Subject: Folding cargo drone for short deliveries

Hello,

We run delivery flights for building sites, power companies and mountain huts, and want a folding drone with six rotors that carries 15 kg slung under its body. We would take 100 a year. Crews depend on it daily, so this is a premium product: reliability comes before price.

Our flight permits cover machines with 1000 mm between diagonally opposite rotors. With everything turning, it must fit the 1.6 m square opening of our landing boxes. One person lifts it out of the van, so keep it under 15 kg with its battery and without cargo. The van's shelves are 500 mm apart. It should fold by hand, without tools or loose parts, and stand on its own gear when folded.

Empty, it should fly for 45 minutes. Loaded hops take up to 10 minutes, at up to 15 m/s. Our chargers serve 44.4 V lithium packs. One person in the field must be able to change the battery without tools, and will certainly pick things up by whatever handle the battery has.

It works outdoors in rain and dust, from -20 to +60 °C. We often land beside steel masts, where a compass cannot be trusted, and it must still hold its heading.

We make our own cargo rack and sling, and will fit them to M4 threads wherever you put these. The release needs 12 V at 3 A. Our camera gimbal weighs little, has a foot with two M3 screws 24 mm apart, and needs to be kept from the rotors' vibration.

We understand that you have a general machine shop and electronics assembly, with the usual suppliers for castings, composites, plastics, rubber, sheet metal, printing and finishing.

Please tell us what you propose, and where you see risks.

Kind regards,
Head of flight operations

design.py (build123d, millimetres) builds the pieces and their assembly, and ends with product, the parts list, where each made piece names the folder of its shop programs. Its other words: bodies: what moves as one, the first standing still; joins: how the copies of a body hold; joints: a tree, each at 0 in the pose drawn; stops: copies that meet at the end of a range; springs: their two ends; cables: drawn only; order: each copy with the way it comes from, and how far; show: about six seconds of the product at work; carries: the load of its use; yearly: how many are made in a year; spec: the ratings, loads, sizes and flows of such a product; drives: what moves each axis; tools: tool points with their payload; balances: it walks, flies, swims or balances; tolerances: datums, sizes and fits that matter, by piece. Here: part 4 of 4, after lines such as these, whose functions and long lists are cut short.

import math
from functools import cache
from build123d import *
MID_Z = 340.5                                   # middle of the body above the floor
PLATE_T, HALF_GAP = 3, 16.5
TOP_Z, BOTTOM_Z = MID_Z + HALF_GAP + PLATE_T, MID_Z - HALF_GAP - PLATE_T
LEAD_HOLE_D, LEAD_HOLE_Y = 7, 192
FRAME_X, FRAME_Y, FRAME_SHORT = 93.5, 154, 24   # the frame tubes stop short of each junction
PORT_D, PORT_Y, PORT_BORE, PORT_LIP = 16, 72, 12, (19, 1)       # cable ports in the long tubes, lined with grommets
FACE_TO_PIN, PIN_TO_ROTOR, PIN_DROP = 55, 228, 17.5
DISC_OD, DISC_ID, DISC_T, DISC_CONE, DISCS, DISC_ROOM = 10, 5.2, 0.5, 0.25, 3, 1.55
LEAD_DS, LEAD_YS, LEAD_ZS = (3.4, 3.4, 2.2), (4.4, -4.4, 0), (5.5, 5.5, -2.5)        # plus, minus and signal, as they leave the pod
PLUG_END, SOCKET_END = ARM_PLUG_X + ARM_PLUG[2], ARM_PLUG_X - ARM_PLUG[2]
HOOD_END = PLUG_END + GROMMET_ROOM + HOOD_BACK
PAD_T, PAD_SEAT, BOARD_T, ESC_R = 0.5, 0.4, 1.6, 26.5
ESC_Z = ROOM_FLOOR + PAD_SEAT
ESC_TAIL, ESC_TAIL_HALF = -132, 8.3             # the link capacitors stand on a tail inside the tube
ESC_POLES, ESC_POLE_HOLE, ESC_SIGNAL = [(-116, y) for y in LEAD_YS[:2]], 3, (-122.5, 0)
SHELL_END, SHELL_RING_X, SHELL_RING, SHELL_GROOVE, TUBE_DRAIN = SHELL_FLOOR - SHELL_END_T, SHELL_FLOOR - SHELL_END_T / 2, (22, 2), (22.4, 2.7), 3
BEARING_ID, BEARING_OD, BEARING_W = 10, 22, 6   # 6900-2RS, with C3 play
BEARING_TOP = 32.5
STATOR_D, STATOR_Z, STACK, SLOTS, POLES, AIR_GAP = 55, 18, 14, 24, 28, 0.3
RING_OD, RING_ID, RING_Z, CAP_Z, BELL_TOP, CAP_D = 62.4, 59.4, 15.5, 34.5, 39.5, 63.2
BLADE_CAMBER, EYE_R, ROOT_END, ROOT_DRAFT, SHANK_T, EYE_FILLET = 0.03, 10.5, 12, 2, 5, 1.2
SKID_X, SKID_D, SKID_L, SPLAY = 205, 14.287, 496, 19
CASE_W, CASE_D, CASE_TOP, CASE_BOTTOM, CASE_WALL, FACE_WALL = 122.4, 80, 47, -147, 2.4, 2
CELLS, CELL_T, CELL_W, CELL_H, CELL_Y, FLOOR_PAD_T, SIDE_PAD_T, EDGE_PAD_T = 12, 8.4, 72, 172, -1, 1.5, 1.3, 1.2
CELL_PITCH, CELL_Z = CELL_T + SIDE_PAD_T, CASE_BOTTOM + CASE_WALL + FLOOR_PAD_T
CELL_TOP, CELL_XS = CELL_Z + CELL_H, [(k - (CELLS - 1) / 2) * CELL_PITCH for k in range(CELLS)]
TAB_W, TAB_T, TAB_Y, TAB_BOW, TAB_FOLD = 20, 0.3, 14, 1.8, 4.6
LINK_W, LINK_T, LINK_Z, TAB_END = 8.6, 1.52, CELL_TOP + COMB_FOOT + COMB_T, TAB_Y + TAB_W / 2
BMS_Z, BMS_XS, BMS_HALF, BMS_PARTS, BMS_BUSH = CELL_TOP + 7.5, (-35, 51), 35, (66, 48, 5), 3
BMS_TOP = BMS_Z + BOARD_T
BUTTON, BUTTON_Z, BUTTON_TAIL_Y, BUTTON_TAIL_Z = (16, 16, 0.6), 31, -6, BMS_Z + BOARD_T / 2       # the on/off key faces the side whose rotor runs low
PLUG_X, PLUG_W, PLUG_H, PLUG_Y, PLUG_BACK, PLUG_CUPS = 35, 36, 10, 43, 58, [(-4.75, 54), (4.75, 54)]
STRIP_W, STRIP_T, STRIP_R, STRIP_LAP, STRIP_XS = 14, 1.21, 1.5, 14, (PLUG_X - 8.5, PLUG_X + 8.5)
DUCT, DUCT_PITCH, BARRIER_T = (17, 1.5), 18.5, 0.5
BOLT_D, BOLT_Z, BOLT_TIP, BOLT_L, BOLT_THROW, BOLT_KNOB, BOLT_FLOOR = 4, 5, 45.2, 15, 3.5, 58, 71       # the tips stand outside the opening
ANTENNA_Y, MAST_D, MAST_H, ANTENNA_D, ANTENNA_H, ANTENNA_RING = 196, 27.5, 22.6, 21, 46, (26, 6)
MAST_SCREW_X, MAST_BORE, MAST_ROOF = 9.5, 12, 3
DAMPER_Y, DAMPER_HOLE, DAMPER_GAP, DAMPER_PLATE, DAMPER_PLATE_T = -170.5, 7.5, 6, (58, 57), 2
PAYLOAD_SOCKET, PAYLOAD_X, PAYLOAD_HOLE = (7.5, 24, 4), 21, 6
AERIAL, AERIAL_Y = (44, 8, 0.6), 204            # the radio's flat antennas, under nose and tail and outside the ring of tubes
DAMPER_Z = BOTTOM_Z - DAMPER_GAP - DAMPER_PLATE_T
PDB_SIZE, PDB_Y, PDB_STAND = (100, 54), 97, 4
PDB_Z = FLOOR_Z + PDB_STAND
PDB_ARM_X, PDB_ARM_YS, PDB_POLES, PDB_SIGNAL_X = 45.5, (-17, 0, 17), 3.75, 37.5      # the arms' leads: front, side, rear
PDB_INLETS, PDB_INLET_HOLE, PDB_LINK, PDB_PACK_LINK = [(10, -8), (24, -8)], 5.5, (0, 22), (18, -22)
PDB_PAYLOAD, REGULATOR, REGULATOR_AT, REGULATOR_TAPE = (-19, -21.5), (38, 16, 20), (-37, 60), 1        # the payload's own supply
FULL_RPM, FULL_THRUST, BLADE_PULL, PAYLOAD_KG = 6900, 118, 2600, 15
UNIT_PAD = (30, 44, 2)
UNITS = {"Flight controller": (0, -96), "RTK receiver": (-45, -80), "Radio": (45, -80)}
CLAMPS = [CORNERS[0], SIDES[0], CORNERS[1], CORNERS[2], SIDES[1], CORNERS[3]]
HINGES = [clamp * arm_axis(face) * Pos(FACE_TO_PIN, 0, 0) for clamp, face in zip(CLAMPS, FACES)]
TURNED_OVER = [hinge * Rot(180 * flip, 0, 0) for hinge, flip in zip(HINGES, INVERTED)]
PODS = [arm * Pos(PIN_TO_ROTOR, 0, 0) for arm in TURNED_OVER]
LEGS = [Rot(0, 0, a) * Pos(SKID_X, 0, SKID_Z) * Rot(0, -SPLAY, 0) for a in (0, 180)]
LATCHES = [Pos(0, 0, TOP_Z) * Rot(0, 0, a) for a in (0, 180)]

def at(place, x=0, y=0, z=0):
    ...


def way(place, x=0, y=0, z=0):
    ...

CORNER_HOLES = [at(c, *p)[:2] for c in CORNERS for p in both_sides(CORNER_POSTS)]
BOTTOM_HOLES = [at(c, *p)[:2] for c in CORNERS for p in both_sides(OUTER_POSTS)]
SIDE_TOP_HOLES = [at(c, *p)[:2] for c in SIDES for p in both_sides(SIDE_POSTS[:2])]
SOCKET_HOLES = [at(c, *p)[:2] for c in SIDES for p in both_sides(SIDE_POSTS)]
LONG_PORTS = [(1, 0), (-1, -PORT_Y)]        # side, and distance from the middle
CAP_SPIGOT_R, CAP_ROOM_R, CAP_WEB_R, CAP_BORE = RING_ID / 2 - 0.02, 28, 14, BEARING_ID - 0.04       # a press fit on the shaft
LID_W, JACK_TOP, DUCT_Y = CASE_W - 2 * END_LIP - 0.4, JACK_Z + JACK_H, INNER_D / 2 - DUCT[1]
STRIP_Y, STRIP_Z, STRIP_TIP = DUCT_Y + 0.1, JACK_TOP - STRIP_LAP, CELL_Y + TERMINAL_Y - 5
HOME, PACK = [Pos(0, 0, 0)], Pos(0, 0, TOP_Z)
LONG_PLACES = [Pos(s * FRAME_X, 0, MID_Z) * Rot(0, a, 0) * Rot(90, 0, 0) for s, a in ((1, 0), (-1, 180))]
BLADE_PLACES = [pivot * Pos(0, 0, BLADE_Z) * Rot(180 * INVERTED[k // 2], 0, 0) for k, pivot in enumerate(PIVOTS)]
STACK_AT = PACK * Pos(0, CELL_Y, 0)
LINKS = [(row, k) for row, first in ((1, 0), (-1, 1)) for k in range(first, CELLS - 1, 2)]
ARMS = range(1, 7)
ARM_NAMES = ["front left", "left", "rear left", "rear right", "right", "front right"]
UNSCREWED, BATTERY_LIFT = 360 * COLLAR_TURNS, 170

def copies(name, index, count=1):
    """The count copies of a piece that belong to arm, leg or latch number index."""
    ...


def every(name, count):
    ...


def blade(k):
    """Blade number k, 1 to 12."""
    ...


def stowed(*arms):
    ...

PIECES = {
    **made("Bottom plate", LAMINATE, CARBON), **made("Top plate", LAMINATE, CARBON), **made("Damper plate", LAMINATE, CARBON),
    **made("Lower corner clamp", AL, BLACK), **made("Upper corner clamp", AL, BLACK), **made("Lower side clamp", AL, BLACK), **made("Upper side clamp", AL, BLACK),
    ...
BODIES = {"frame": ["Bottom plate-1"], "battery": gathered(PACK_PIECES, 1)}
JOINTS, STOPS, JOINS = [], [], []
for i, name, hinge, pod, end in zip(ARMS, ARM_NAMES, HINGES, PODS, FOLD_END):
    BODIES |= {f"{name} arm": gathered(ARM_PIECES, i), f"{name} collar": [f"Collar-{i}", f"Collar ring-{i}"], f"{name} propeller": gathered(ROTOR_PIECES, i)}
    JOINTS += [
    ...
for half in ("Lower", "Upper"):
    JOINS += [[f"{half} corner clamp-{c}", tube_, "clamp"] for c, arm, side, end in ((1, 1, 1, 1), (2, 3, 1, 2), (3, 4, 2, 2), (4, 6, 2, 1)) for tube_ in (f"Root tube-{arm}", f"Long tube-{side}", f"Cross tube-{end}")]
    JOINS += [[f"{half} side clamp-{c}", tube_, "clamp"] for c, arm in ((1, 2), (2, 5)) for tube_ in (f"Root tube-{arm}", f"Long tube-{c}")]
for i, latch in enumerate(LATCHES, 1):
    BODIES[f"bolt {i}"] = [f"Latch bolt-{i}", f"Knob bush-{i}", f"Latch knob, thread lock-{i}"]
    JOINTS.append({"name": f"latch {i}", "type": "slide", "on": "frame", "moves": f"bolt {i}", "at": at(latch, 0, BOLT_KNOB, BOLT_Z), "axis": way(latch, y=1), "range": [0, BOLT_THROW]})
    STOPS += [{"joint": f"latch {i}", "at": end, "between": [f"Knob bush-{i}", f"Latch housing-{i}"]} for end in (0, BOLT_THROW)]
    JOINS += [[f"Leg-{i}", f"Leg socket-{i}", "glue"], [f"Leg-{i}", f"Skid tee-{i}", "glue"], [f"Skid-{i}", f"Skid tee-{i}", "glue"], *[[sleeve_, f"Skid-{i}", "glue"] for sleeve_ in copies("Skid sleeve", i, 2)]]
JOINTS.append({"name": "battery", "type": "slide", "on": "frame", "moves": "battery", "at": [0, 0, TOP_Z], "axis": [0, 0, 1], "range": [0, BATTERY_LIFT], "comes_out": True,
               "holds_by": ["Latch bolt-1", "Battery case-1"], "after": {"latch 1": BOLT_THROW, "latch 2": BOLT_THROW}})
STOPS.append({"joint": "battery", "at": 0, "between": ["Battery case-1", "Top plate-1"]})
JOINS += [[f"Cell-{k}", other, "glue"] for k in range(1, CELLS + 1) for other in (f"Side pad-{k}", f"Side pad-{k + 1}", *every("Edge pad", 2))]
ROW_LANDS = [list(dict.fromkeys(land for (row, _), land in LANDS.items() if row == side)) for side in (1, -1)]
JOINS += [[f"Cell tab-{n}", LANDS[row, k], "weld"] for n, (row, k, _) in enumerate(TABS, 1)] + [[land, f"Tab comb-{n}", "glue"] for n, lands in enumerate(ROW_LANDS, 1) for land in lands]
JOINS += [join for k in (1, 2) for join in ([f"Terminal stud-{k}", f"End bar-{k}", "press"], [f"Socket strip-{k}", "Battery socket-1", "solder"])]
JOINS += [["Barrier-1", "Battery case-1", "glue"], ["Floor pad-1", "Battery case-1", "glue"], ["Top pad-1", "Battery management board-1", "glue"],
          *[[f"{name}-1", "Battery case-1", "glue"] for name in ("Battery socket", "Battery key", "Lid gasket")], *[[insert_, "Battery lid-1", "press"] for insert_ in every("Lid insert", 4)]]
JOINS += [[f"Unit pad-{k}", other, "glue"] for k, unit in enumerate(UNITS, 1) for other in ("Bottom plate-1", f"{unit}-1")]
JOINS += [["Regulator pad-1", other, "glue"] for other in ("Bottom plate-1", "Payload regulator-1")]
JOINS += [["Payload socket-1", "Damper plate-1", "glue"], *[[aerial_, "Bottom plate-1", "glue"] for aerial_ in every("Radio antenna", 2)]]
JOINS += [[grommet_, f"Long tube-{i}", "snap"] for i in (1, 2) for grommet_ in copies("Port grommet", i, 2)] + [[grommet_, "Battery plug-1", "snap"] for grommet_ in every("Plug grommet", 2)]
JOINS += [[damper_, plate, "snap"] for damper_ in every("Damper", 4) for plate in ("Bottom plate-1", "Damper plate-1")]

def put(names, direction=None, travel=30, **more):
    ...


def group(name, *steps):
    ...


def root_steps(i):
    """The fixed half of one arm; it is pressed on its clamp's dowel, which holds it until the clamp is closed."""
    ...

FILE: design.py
def arm_steps(i):
    """The folding half is built on the bench, and then plugged in and pinned."""
    hinge, pod = HINGES[i - 1], PODS[i - 1]
    up, down, out, back, left, right, under = way(pod, z=1), way(pod, z=-1), way(hinge, 1), way(hinge, -1), way(hinge, y=1), way(hinge, y=-1), way(hinge, z=-1)
    top, low = [[f"Bearing {part} ring-{k}" for part in ("outer", "inner")] for k in (2 * i - 1, 2 * i)]
    first, *more = copies("Disc spring", i, DISCS)
    return [
        group(f"bell {i}", put(f"Bell cap-{i}"), put(f"Motor shaft-{i}", up, 35), put(f"Flux ring-{i}", down, 25), put(f"Rotor magnets-{i}", down, 25)),
        group(f"hub {i}", put(f"Stator hub-{i}"), put(f"Stator key-{i}", back, 10), put(top, down), put([f"Outer spacer-{i}", f"Inner spacer-{i}"], down), put(f"Bearing spring-{i}", down), put(low, down)),
        group(f"stator {i}", put(f"Stator-{i}"), put(copies("Phase sleeve", i, 3), down, 25)),
        group(f"base {i}", put(f"Pod base-{i}"), put(f"Pod dowel-{i}", up, 10), put(f"Pod vent-{i}", down, 10), put(f"@hub {i}", up), put(copies("Motor screw, thread lock", i, 4), down, 20), put(f"@stator {i}", up, 45),
              put(f"@bell {i}", up, 35), put(f"End washer-{i}", down, 15), put(f"Shaft screw, thread lock-{i}", down, 25), put(f"Pod gasket-{i}", down, 10)),
        group(f"shell {i}", put(f"Potting shell-{i}"), put(f"Shell ring-{i}", back, 10), put(f"Tube seal-{i}", out, 10)),
        group(f"controller {i}", put(f"ESC board-{i}"), put(copies("Phase socket", i, 3), up, 10), put(f"@shell {i}", back, 100),
              put(f"Potting-{i}", in_place="poured")),
        group(f"cover {i}", put(f"Pod cover-{i}"), put(f"Lens-{i}", out, 10), put(f"Thermal pad-{i}", up, 15), put(f"@controller {i}", up, 15), put(copies("ESC screw, thread lock", i, 2), up, 15)),
        group(f"collar {i}", put(f"Collar-{i}"), put(f"Collar ring-{i}", out, 10)),
        group(f"arm {i}", put(f"Hinge sleeve-{i}"), put(f"Outer tube-{i}", out, 40), put(f"Sleeve dowel-{i}", under, 10), put(f"Lead guard-{i}", back, 25), put(f"@collar {i}", out, 190),
              put(f"@cover {i}", out, 105), put(f"@base {i}", up), put(copies("Cover screw, thread lock", i, 4), down, 25), put(copies("Ear screw, thread lock", i, 4), up, 25)),
        group(f"springs {i}", put(first), *[put(disc_, right, 5) for disc_ in more]),
        group(f"plug {i}", put(f"Plug hood-{i}"), put(f"Cable grommet-{i}", back, 25), put(f"Arm plug-{i}", back, 20)),
        put(f"@plug {i}", out, 45), put(copies("Hood screw", i, 2), out, 45), put(f"@arm {i}", out, 40), put(f"@springs {i}", under, 15), put(f"Hinge pin-{i}", right, 40), put(f"Pin nut-{i}", left, 12)]


def propeller_steps(i):
    up, washers = way(PODS[i - 1], z=1), copies("Friction washer", i, 4)
    return [put(f"Prop hub-{i}", up, 20), put(copies("Hub screw, thread lock", i, 4), up, 25), put(copies("Blade bush", i, 2), up, 15), put(washers[::2], up, 15),
            put([blade(2 * i - 1), blade(2 * i)], up, 25), put(washers[1::2], up, 10), put(copies("Wave washer", i, 2), up, 10),
            put(f"Hub plate-{i}", up, 10), put(copies("Pivot screw, thread lock", i, 2), up, 25)]


def leg_steps(i):
    leg_ = LEGS[i - 1]
    fore, aft = way(leg_, y=-1), way(leg_, y=1)
    return [group(f"leg {i}", put(f"Skid tee-{i}"), put(f"Leg-{i}", way(leg_, z=1), 70), put(f"Skid-{i}", fore, SKID_L / 2 + 20), put(f"Skid screw, thread lock-{i}", way(leg_, z=-1), 15),
                  put(f"Skid sleeve-{2 * i - 1}", fore, 160), put(f"Skid sleeve-{2 * i}", aft, 160)),
            put(f"@leg {i}", way(leg_, z=-1), 40), put(f"Leg bolt-{i}", fore, 40), put(f"Leg nut-{i}", aft, 12)]


def long_tube_steps(i):
    ports = [put(grommet_, way(LONG_PLACES[i - 1], side), 15) for grommet_, (side, _) in zip(copies("Port grommet", i, 2), LONG_PORTS)]
    return [group(f"long tube {i}", put(f"Long tube-{i}"), *ports), put(f"@long tube {i}", ABOVE)]


def latch_steps(i):
    inward = way(LATCHES[i - 1], y=-1)
    return [group(f"latch {i}", put(f"Latch housing-{i}"), put(f"Latch spring-{i}", inward), put(f"Latch bolt-{i}", inward, 20), put(f"Knob bush-{i}", ABOVE, 10),
                  put(f"Latch knob, thread lock-{i}", ABOVE, 10)),
            put(f"@latch {i}", ABOVE, 60), put(copies("Latch screw", i, 4), ABOVE, 20)]


def pack_steps():
    """The string is welded and its board screwed on in the open; only the strips' two screws are driven in the case, from above."""
    fore, aft, right = (0, -1, 0), (0, 1, 0), (1, 0, 0)
    stack = [step for k in range(1, CELLS + 1) for step in (put([f"Cell-{k}", *copies("Cell tab", k, 2)], right, 15), put(f"Side pad-{k + 1}", right, 15))]
    return [*[group(f"bar {k}", put(f"End bar-{k}"), put(f"Terminal stud-{k}", BELOW, 12)) for k in (1, 2)],
            group("rear comb", put("Tab comb-1"), put(ROW_LANDS[0], ABOVE, 10)),
            group("front comb", put("Tab comb-2"), put(ROW_LANDS[1][:-2], ABOVE, 10), put("@bar 1", ABOVE, 10), put("@bar 2", ABOVE, 10)),
            group("cells", put("Side pad-1"), *stack, put("Edge pad-1", aft, 10), put("Edge pad-2", fore, 10), put("@rear comb", aft, 40), put("@front comb", fore, 40),
                  put("Battery management board-1", ABOVE, 15), put(copies("Terminal spring washer", 1, 2), ABOVE, 10), put(every("Terminal nut", 2), ABOVE, 10), put("Top pad-1", ABOVE, 15)),
            group("socket", put("Battery socket-1"), put(every("Socket strip", 2), fore, 10)),
            group("lid", put("Battery lid-1"), put(copies("Lid insert", 1, 2), right, 10), put(copies("Lid insert", 2, 2), (-1, 0, 0), 10)),
            group("pack", put("Battery case-1"), put("@socket", path=[[0, -12, 0], [0, 0, 80]]), put("Barrier-1", ABOVE, 200), put("Battery key-1", (-1, 0, 0), 10), put("Floor pad-1", ABOVE, 200),
                  put("@cells", ABOVE, 200), put(copies("Terminal spring washer", 2, 2), ABOVE, 10), put(every("Terminal screw", 2), ABOVE, 12), put("Lid gasket-1", ABOVE, 10), put("@lid", ABOVE, 15),
                  put(copies("Lid screw, thread lock", 1, 2), right, 12), put(copies("Lid screw, thread lock", 2, 2), (-1, 0, 0), 12)),
            put("@pack", ABOVE, BATTERY_LIFT)]


# Every lead that passes the ring of tubes is laid before the tube or plate that closes its way, and is plugged in before the top plate is shut
ABOVE, BELOW = (0, 0, 1), (0, 0, -1)
ORDER = [
    put("Bottom plate-1"), put(every("Damper", 4), BELOW, 15), put(every("Lower corner clamp", 4), ABOVE), put(every("Bottom screw, thread lock", len(BOTTOM_HOLES)) + every("Rack screw, thread lock", 4), BELOW, 12),
    put(every("Lower side clamp", 2), ABOVE), put(every("Leg socket", 2), BELOW), put(every("Socket screw, thread lock", len(SOCKET_HOLES)), BELOW, 15),
    put("Battery guide-1", ABOVE), put(every("Guide screw", 4), BELOW, 15), put(every("Radio antenna", 2), BELOW, 10),
    group("plug", put("Battery plug-1"), put(every("Plug grommet", 2), ABOVE, 10), put(every("Plug eyelet", 2), ABOVE, 10)),
    put("@plug", ABOVE), put(every("Connector screw, thread lock", 2), BELOW, 20), put(every("Connector nut", 2), ABOVE),
    put(every("Board screw", 4), BELOW, 20), put(every("Board spacer", 4), ABOVE), put("Power board-1", ABOVE), put(every("Board nut", 4), ABOVE),
    put(every("Unit pad", 3), ABOVE), put([f"{unit}-1" for unit in UNITS], ABOVE), put("Regulator pad-1", ABOVE), put("Payload regulator-1", ABOVE),
    group("gimbal mount", put("Damper plate-1"), put("Gimbal shoe-1", BELOW), put(every("Shoe screw, thread lock", 2), ABOVE, 10), put("Payload socket-1", BELOW, 10)), put("@gimbal mount", BELOW, 15),
    put(every("Clamp dowel", 6), ABOVE), *long_tube_steps(1), *long_tube_steps(2), put(every("Cross tube", 2), ABOVE), *[step for i in ARMS for step in root_steps(i)],
    put(every("Upper corner clamp", 4) + every("Upper side clamp", 2), ABOVE), put(every("Clamp screw, thread lock", 36), ABOVE, 20),
    *[group(f"mast {k}", put(f"Antenna mast-{k}"), put(f"Antenna socket-{k}", BELOW, 35), put(f"Socket nut, thread lock-{k}", ABOVE, 12)) for k in (1, 2)],
    group("top", put("Top plate-1"), put("@mast 1", ABOVE), put("@mast 2", ABOVE), put(every("Mast screw, thread lock", 4), BELOW, 12)),
    put("@top", ABOVE), put(every("Top screw, thread lock", len(CORNER_HOLES + SIDE_TOP_HOLES)), ABOVE, 12), put(every("GNSS antenna", 2), ABOVE, 12),
    *leg_steps(1), *leg_steps(2), *[step for i in ARMS for step in (*arm_steps(i), *propeller_steps(i))],
    *pack_steps(), *latch_steps(1), *latch_steps(2)]


def cable(d, finish, stations):
    """stations: (body, place, point, direction), both in that place's axes."""
    return {"d": d, "finish": finish, "through": [[body, at(place, *point), way(place, *heading)] for body, place, point, heading in stations]}


BODY, BOARD_TOP = Pos(0, 0, MID_Z), PDB_Z + BOARD_T - MID_Z
X, Y, Z, BACK_X, BACK_Y, BACK_Z = (1, 0, 0), (0, 1, 0), (0, 0, 1), (-1, 0, 0), (0, -1, 0), (0, 0, -1)


COIL_TURNS, COIL_BULGES, COIL_TO, COIL_POINTS = 2, (6.8, 5.8, -9.8), 6, 20       # the leads lie in a loose coil in the outer tube: it holds 56 mm of slack, and the fold takes 27
LEAD_FINISHES = "red rubber", "black rubber", "white rubber"


def coil(core, t):
    """A lead's place on its way from the potting shell (0) to the plug's hood (1)."""
    ease, start = t * t * (3 - 2 * t), PIN_TO_ROTOR + SHELL_END - 1
    z = LEAD_ZS[core] * (1 - ease) + COIL_BULGES[core] * math.sin(math.pi * t) ** 2
    return Vector(start + t * (COIL_TO - start), LEAD_YS[core], z).rotate(Axis.X, 360 * COIL_TURNS * ease)


def arm_lead(i, core):
    """From the pod's controller to the plug in the hinge; core 0 is plus, 1 minus, 2 the signal."""
    arm, hinge, pod = f"{ARM_NAMES[i - 1]} arm", TURNED_OVER[i - 1], PODS[i - 1]
    (x, y), z = (*ESC_POLES, ESC_SIGNAL)[core], LEAD_ZS[core]
    start = ((x, y, z), BACK_X) if core == 2 else ((x, y, ESC_Z + BOARD_T), Z)
    turns = [(arm, hinge, tuple(coil(core, t)), tuple((coil(core, t + 0.001) - coil(core, t)).normalized())) for t in (k / COIL_POINTS for k in range(COIL_POINTS - 1))]
    return cable(LEAD_DS[core], LEAD_FINISHES[core], [(arm, pod, *start), (arm, pod, (ESC_TAIL + 4, y, z), BACK_X), *turns,
                                                      *[("frame", hinge, (x, y, 0), BACK_X) for x in (HOOD_END, PLUG_END)]])


def root_lead(i, core):
    """From the socket in the hinge to the power board."""
    hinge, clamp, y = TURNED_OVER[i - 1], CLAMPS[i - 1], LEAD_YS[core]
    s, row = (1, -1)[i > 3], (0, 1, 2, 2, 1, 0)[i - 1]
    lane = (1.5, -2, 4.4)[core] if row == 2 else (1.8, -1.8, (4.6, -4.6)[row])[core]
    run = [("frame", hinge, (SOCKET_END, y, 0), BACK_X), ("frame", HINGES[i - 1], (-75, 0, lane), BACK_X)]
    if row == 2:
        run += [("frame", clamp, (x, 0, lane), BACK_X) for x in (-15, -44)]
    else:
        side = 0 if core == 2 else (-1.8, 1.8)[row]
        tube_run = [((-4, -120), Y), ((-4, 15), Y)] if row == 0 else [((15, 0), (-s, 0, 0)), ((3, 14), Y)]
        run += [("frame", BODY, (s * (FRAME_X + x), along, lane), heading) for (x, along), heading in (*tube_run, ((3 + side, PORT_Y - 15), Y), ((-12, PORT_Y + side), (-s, 0, 0)), ((-17, PORT_Y + side), (-s, 0, 0)))]
    end = (s * (PDB_ARM_X, PDB_ARM_X, PDB_SIGNAL_X)[core], PDB_Y + PDB_ARM_YS[row] + (PDB_POLES, -PDB_POLES, -PDB_POLES)[core])
    return cable(LEAD_DS[core], LEAD_FINISHES[core], [*run, ("frame", BODY, (*end, BOARD_TOP), BACK_Z)])


def frame_lead(d, finish, *stations):
    return cable(d, finish, [("frame", BODY, point, heading) for point, heading in stations])


def pack_lead(cup, inlet, finish):
    """An arch from the battery plug to the power board."""
    a, b = Vector(PLUG_X + cup[0], cup[1], PLUG_H - HALF_GAP), Vector(inlet[0], PDB_Y + inlet[1], BOARD_TOP)
    crown = (a + b) / 2
    return frame_lead(6, finish, (tuple(a), Z), ((crown.X, crown.Y, 11.5), (b.X - a.X, b.Y - a.Y, 0)), (tuple(b), BACK_Z))


def under_tube(x, s):
    """Inward under the rear (1) or the front (-1) cross tube."""
    return [((x, s * (FRAME_Y + k), -OVER_TUBE), (0, -s, 0)) for k in (5, -5)]


def aerial_lead(s):
    """From an antenna up through the bottom plate."""
    under = -HALF_GAP - PLATE_T - AERIAL[2]
    return [((0, s * (AERIAL_Y - AERIAL[1] / 2), under), (0, -s, 0)), ((0, s * (LEAD_HOLE_Y + 2), under), (0, -s, 0.3)), ((0, s * (LEAD_HOLE_Y - 5), -OVER_TUBE + 0.5), (0, -s, 0.3)), *under_tube(0, s)]


def payload_lead(k):
    """From the payload socket, with slack for the dampers, up through the bottom plate."""
    low = DAMPER_Z - MID_Z
    return [((PAYLOAD_X + k, DAMPER_Y, low), Z), ((14 + k, DAMPER_Y - 9, low + 5), (-1, -1, 0)), ((4 + k, -LEAD_HOLE_Y - k, low + 5.5), (-1, -0.3, 0.3)), ((k - 0.5, -LEAD_HOLE_Y + 1 - k, -HALF_GAP), (0, 0.5, 1)),
            ((5 + 2 * k, -178, -12), (0.3, 1, -0.2)), *under_tube(7 + 2 * k, -1)]

def payload_supply(k):
    """From the regulator to the payload socket, beside the guide and the way of the socket's other leads."""
    x, z = REGULATOR_AT[0] - REGULATOR[0] / 2, 1 + k
    return [((PAYLOAD_X + 1.6 * k, DAMPER_Y + 1.7, DAMPER_Z - MID_Z), Z), ((12, DAMPER_Y - 4 + k, DAMPER_Z - MID_Z + 5), (-1, -0.8, 0)), ((3 + k, 6 - LEAD_HOLE_Y, DAMPER_Z - MID_Z + 4), (-0.5, -1, 0)),
              ((1.6 * k, 2 - LEAD_HOLE_Y, -HALF_GAP - 1), (0, 0.3, 1)), ((-4 + k, -180, -12), (-0.3, 1, -0.2)), *under_tube(-7 + k, -1), ((-30, -126 + k, -14), (-1, 0.4, 0)), ((-58, -116 + k, -13), (-1, 0.7, 0.1)),
              ((-PASSAGE_X, -88, z - 8), (-0.2, 1, 0.3)), ((-PASSAGE_X - 2, -50, z), Y), ((-PASSAGE_X - 2, 48, z), Y), ((x, REGULATOR_AT[1], z), X)]


def service_loop(x, y, z, start, turn):
    """A turn of slack in the front bay, by which an antenna's lead is plugged in with the top plate lifted; turn: 1 or -1."""
    angles = [math.radians(start + 90 * turn * k) for k in range(5)]
    return [((x + LOOP_R * math.cos(a), y + LOOP_R * math.sin(a), z - 0.5 * k), (-turn * math.sin(a), turn * math.cos(a), 0)) for k, a in enumerate(angles)]


def balance_lead(n, row, k):
    """From a link's inner end, along the gap between the rows, to the management board's socket."""
    x, lane, z, end = CELL_XS[k] + CELL_PITCH / 2, row * (0.3 + 0.55 * (n % 6)), LINK_Z + LINK_T, -BMS_PARTS[0] / 2
    run = [((x - 6, lane, z + 0.6), BACK_X), ((BMS_XS[0] - 1, lane, z + 0.6), BACK_X), ((BMS_XS[0] - 3, lane, BMS_Z + 0.6), Z)] if x > BMS_XS[0] + 5 else [((x + 2, lane, BMS_Z), (1, 0, 1))]
    return cable(0.5, "white rubber", [("battery", STACK_AT, *station) for station in (((x, row * (TAB_Y - TAB_W / 2 - 0.5), z - 0.6), (0, -row, 0)), *run, ((end, lane, BMS_TOP + 0.7), X))])


LOOP_R = 16
(FC_X, FC_Y), (RTK_X, RTK_Y), (RADIO_X, RADIO_Y) = UNITS.values()
OVER_TUBE, PASSAGE_X, SOCKETS_Z = HALF_GAP - 1.1, 66.8, UNIT_PAD[2] - HALF_GAP
FC_SOCKETS = [(FC_X + x, FC_Y - 24.5, SOCKETS_Z + 8) for x in (-13.5, -4.5, 4.5, 13.5)]
RADIO_SOCKETS = [(RADIO_X + x, RADIO_Y - 23.5, SOCKETS_Z + 7) for x in (-9, 0, 9)]
# Pack: 12S, 44.4 V (50.4 V full), 85 A in loaded hover: cells, welded links, end bars, fused management board, two 14 x 1.2 copper strips, blade connector, two 6 AWG PTFE leads, power board.
# The path bears 200 A, and six rotors' peak of 336 A; the flight controller holds the cells to 240 A for 10 s, by the power board's sensor.
# The socket is dead until the enable pin has made, in the last 2 mm of the pack's way, and the key is held; the board then pre-charges the controllers. On the ground it opens as that pin parts, 8.5 mm before the blades.
# A three-core link joins the plug's signal pins to the power board: CAN high, CAN low, and ground for the enable pin.
# In flight the pack reports by CAN, and opens only on a short circuit. A balance lead runs from each link to the board, and both end bars are on its terminals.
# Each rotor: 44.4 V, 14 A in loaded hover, 56 A peak, by its own 60 A fuse, two 14 AWG leads and the plug in its hinge to its ESC board, and by three pins to the stator.
# A two-core lead carries its pulse. The ESC limits each pulse to 60 A by its shunt, and derates by its thermistor. Each lamp: on its ESC board's 12 V rail. The rotors have no brake and no encoder.
# The frame's leads are soldered to the power board on the bench, laid into the open clamps, and their crimped contacts clicked into the hinges' sockets.
# Avionics: two fused rails of 12 V 1 A from the power board, by the link to the flight controller, which runs on either; it feeds only the radio (12 V) and the RTK receiver (5 V), 8 W in all.
# Payload: 12 V 3 A from a current-limited regulator of its own, behind its own 2 A fuse on the power board, by two 20 AWG leads to the socket. The socket's contacts are clicked in after the leads are threaded.
# Stop: the handset's motor cut, and the ESCs' shutdown on a lost pulse. The rotors start only when the handset arms them; the pack's key switches on and off with the rotors at rest.
CABLES = [
    *[lead(i, core) for i in ARMS for lead in (arm_lead, root_lead) for core in range(3)],
    *[balance_lead(n, *link_) for n, link_ in enumerate(LINKS)],
    *[cable(0.3, "grey rubber", [("battery", PACK, (x, BUTTON_TAIL_Y + k, BUTTON_TAIL_Z), X) for x in (-CASE_W / 2, BMS_XS[0])]) for k in (-0.5, 0.5)],
    cable(0.6, "white rubber", [("battery", PACK, (PLUG_X - PLUG_W / 2 + 1.2, *point), heading) for point, heading in (
        ((STRIP_Y + STRIP_T - 0.3, JACK_TOP - 1), Z), ((DUCT_Y + DUCT[1] / 2, JACK_TOP + 5), Z), ((DUCT_Y + DUCT[1] / 2, BMS_Z - 2), Z), ((CELL_Y + BMS_HALF, BUTTON_TAIL_Z), BACK_Y))]),
    *[frame_lead(1.5, finish, ((PDB_PAYLOAD[0] + k, PDB_Y + PDB_PAYLOAD[1], BOARD_TOP), Z), ((k - 23, 73, 2), (-0.6, -0.6, 0.5)), ((k - 30, REGULATOR_AT[1] + REGULATOR[1] / 2, 2.5), BACK_Y))
      for k, finish in zip((1, -1), LEAD_FINISHES)],
    *[frame_lead(1.5, finish, *payload_supply(k)) for k, finish in zip((-0.8, 0.8), LEAD_FINISHES)],
    *[pack_lead(*lead) for lead in zip(PLUG_CUPS, PDB_INLETS, LEAD_FINISHES)],
    frame_lead(2, "white rubber", ((PLUG_X, PLUG_BACK, 6 - HALF_GAP), Y), ((25, 68, 0), (-1, 0.5, 0.4)), ((PDB_PACK_LINK[0], PDB_Y + PDB_PACK_LINK[1], BOARD_TOP), BACK_Z)),
    frame_lead(3.5, "grey rubber", ((PDB_LINK[0], PDB_Y + PDB_LINK[1], BOARD_TOP), Z), ((-25, 108, 11), (-1, -0.6, 0)), ((-PASSAGE_X, 50, 12), BACK_Y), ((-PASSAGE_X, -50, 12), BACK_Y),
               ((-52, -85, 10), (0.3, -1, 0)), ((-28, -121, 3), (0.6, -1, -0.4)), ((-19, -130, -4), (1, 0, -0.4)), (FC_SOCKETS[0], Y)),
    *[frame_lead(1.2, finish, ((FC_SOCKETS[1][0] + k, *FC_SOCKETS[1][1:]), BACK_Y), ((-20, -134 - k, -12), BACK_X), ((RTK_X + 9 - k, RTK_Y - 23.75, SOCKETS_Z + 4.6), Y)) for k, finish in zip((-0.8, 0.8), LEAD_FINISHES)],
    frame_lead(2, "grey rubber", (FC_SOCKETS[3], BACK_Y), ((23, -129, -7), X), (RADIO_SOCKETS[0], Y)),
    frame_lead(1, "grey rubber", *payload_lead(-0.6), (FC_SOCKETS[2], Y)),
    frame_lead(1, "grey rubber", *payload_lead(0.6), ((25, -135, -11), (1, 0.5, 0)), (RADIO_SOCKETS[1], Y)),
    frame_lead(1.1, "black rubber", *aerial_lead(-1), ((25, -138, -15), (1, 0.3, 0)), (RADIO_SOCKETS[2], Y)),
    frame_lead(1.1, "black rubber", *aerial_lead(1), ((8, 133, -5), (0.4, -0.6, 1)), ((35, 110, 15), (0.7, -1, 0)), ((PASSAGE_X, 50, 15), BACK_Y), ((PASSAGE_X, -25, 12), BACK_Y), ((PASSAGE_X, -46, 0), (0, -1, -0.6)),
               ((61, -52.5, -5), (-1, 0, -0.3)), ((RADIO_X + 9, RADIO_Y + 23.5, SOCKETS_Z + 7), BACK_Y)),
    frame_lead(1.4, "black rubber", ((0, -ANTENNA_Y, HALF_GAP + PLATE_T + MAST_H - MAST_ROOF - 8), BACK_Z), ((0, -ANTENNA_Y, HALF_GAP), BACK_Z), ((0, -185, 9), Y), ((0, -FRAME_Y - 4, OVER_TUBE), Y), ((0, -FRAME_Y + 4, OVER_TUBE), Y),
               *service_loop(-18, -116, 13, 270, -1), ((RTK_X, -116, 2), (-0.3, 0.3, -1)), ((RTK_X, RTK_Y - 23.75, SOCKETS_Z + 4.6), Y)),
    frame_lead(1.4, "black rubber", ((0, ANTENNA_Y, HALF_GAP + PLATE_T + MAST_H - MAST_ROOF - 8), BACK_Z), ((0, ANTENNA_Y, HALF_GAP), BACK_Z), ((0, 185, 9), BACK_Y), ((0, FRAME_Y + 4, OVER_TUBE), BACK_Y), ((0, FRAME_Y - 4, OVER_TUBE), BACK_Y),
               ((-35, 105, 14.5), (-0.7, -1, 0)), ((-PASSAGE_X, 50, 15), BACK_Y), ((-PASSAGE_X, -50, 15), BACK_Y),
               *service_loop(LOOP_R - PASSAGE_X, -78, 13, 180, 1), ((-66, -97, 0), (0, -1, -0.6)), ((-60, -112, -7), (1, 0, -0.3)), ((RTK_X - 9, RTK_Y - 23.75, SOCKETS_Z + 4.6), Y))]

product = {
    "name": "Folding hexarotor cargo drone",
    "yearly": 100,
    "balances": True,
    "pieces": PIECES,
    "bodies": BODIES,
    "joins": JOINS,
    "joints": JOINTS,
    "stops": STOPS,
    "springs": [{"copy": f"Latch spring-{i}", "from": [f"bolt {i}", at(latch, 0, BOLT_TIP + BOLT_L, BOLT_Z)], "to": ["frame", at(latch, 0, BOLT_FLOOR, BOLT_Z)]} for i, latch in enumerate(LATCHES, 1)],
    "drives": [{"joint": f"rotor {i}", "by": [f"Stator-{i}", f"Rotor magnets-{i}"], "rated": 1.4, "peak": 3.2, "speed": 6 * FULL_RPM} for i in ARMS],
    # The cargo rack or sling is an accessory on the four rack screws; the tool point is their middle
    "tools": [{"on": "Bottom plate-1", "at": [0, 0, BOTTOM_Z], "payload_kg": PAYLOAD_KG}],
    "carries": [{"on": every("Lower corner clamp", 4), "newtons": round(9.81 * PAYLOAD_KG)}],
    "tolerances": {"Stator hub": {"features": [{"at": [BEARING_OD / 2, 0, STATOR_Z], "size": "H6"}]},
                   "Motor shaft": {"features": [{"at": [BEARING_ID / 2, 0, BEARING_TOP - BEARING_W], "size": "h5"}]},
                   "Bell cap": {"features": [{"at": [CAP_BORE / 2, 0, CAP_Z], "size": "H6"}]}},
    "cables": CABLES,
    "order": ORDER,
    "show": [{"move": {f"rotor {i}": 1080 for i in ARMS}, "seconds": 2.5, "steady": True},
             {"move": {f"collar {i}": UNSCREWED for i in ARMS} | stowed(*ARMS), "seconds": 0.7},
             {"move": {f"fold {i}": 60 for i in ARMS}, "seconds": 1.2},
             {"move": {f"fold {i}": 0 for i in ARMS}, "seconds": 1.2},
             {"move": {f"collar {i}": 0 for i in ARMS} | dict.fromkeys(stowed(*ARMS), 0), "seconds": 0.7}],
    "spec": {"grams": 13000, "volts": 44.4, "run_hours": 0.75, "celsius": [-20, 60], "use": "outdoor", "rpm": FULL_RPM,
             "loads": [{"on": f"Prop hub-{i}", "newtons": FULL_THRUST, "way": [0, 0, 1]} for i in (1, 2)]
             + [{"on": blade(k), "newtons": BLADE_PULL, "way": way(BLADE_PLACES[k - 1], 1), "at": at(BLADE_PLACES[k - 1], ROOT_END)} for k in (3, 4)]},
}
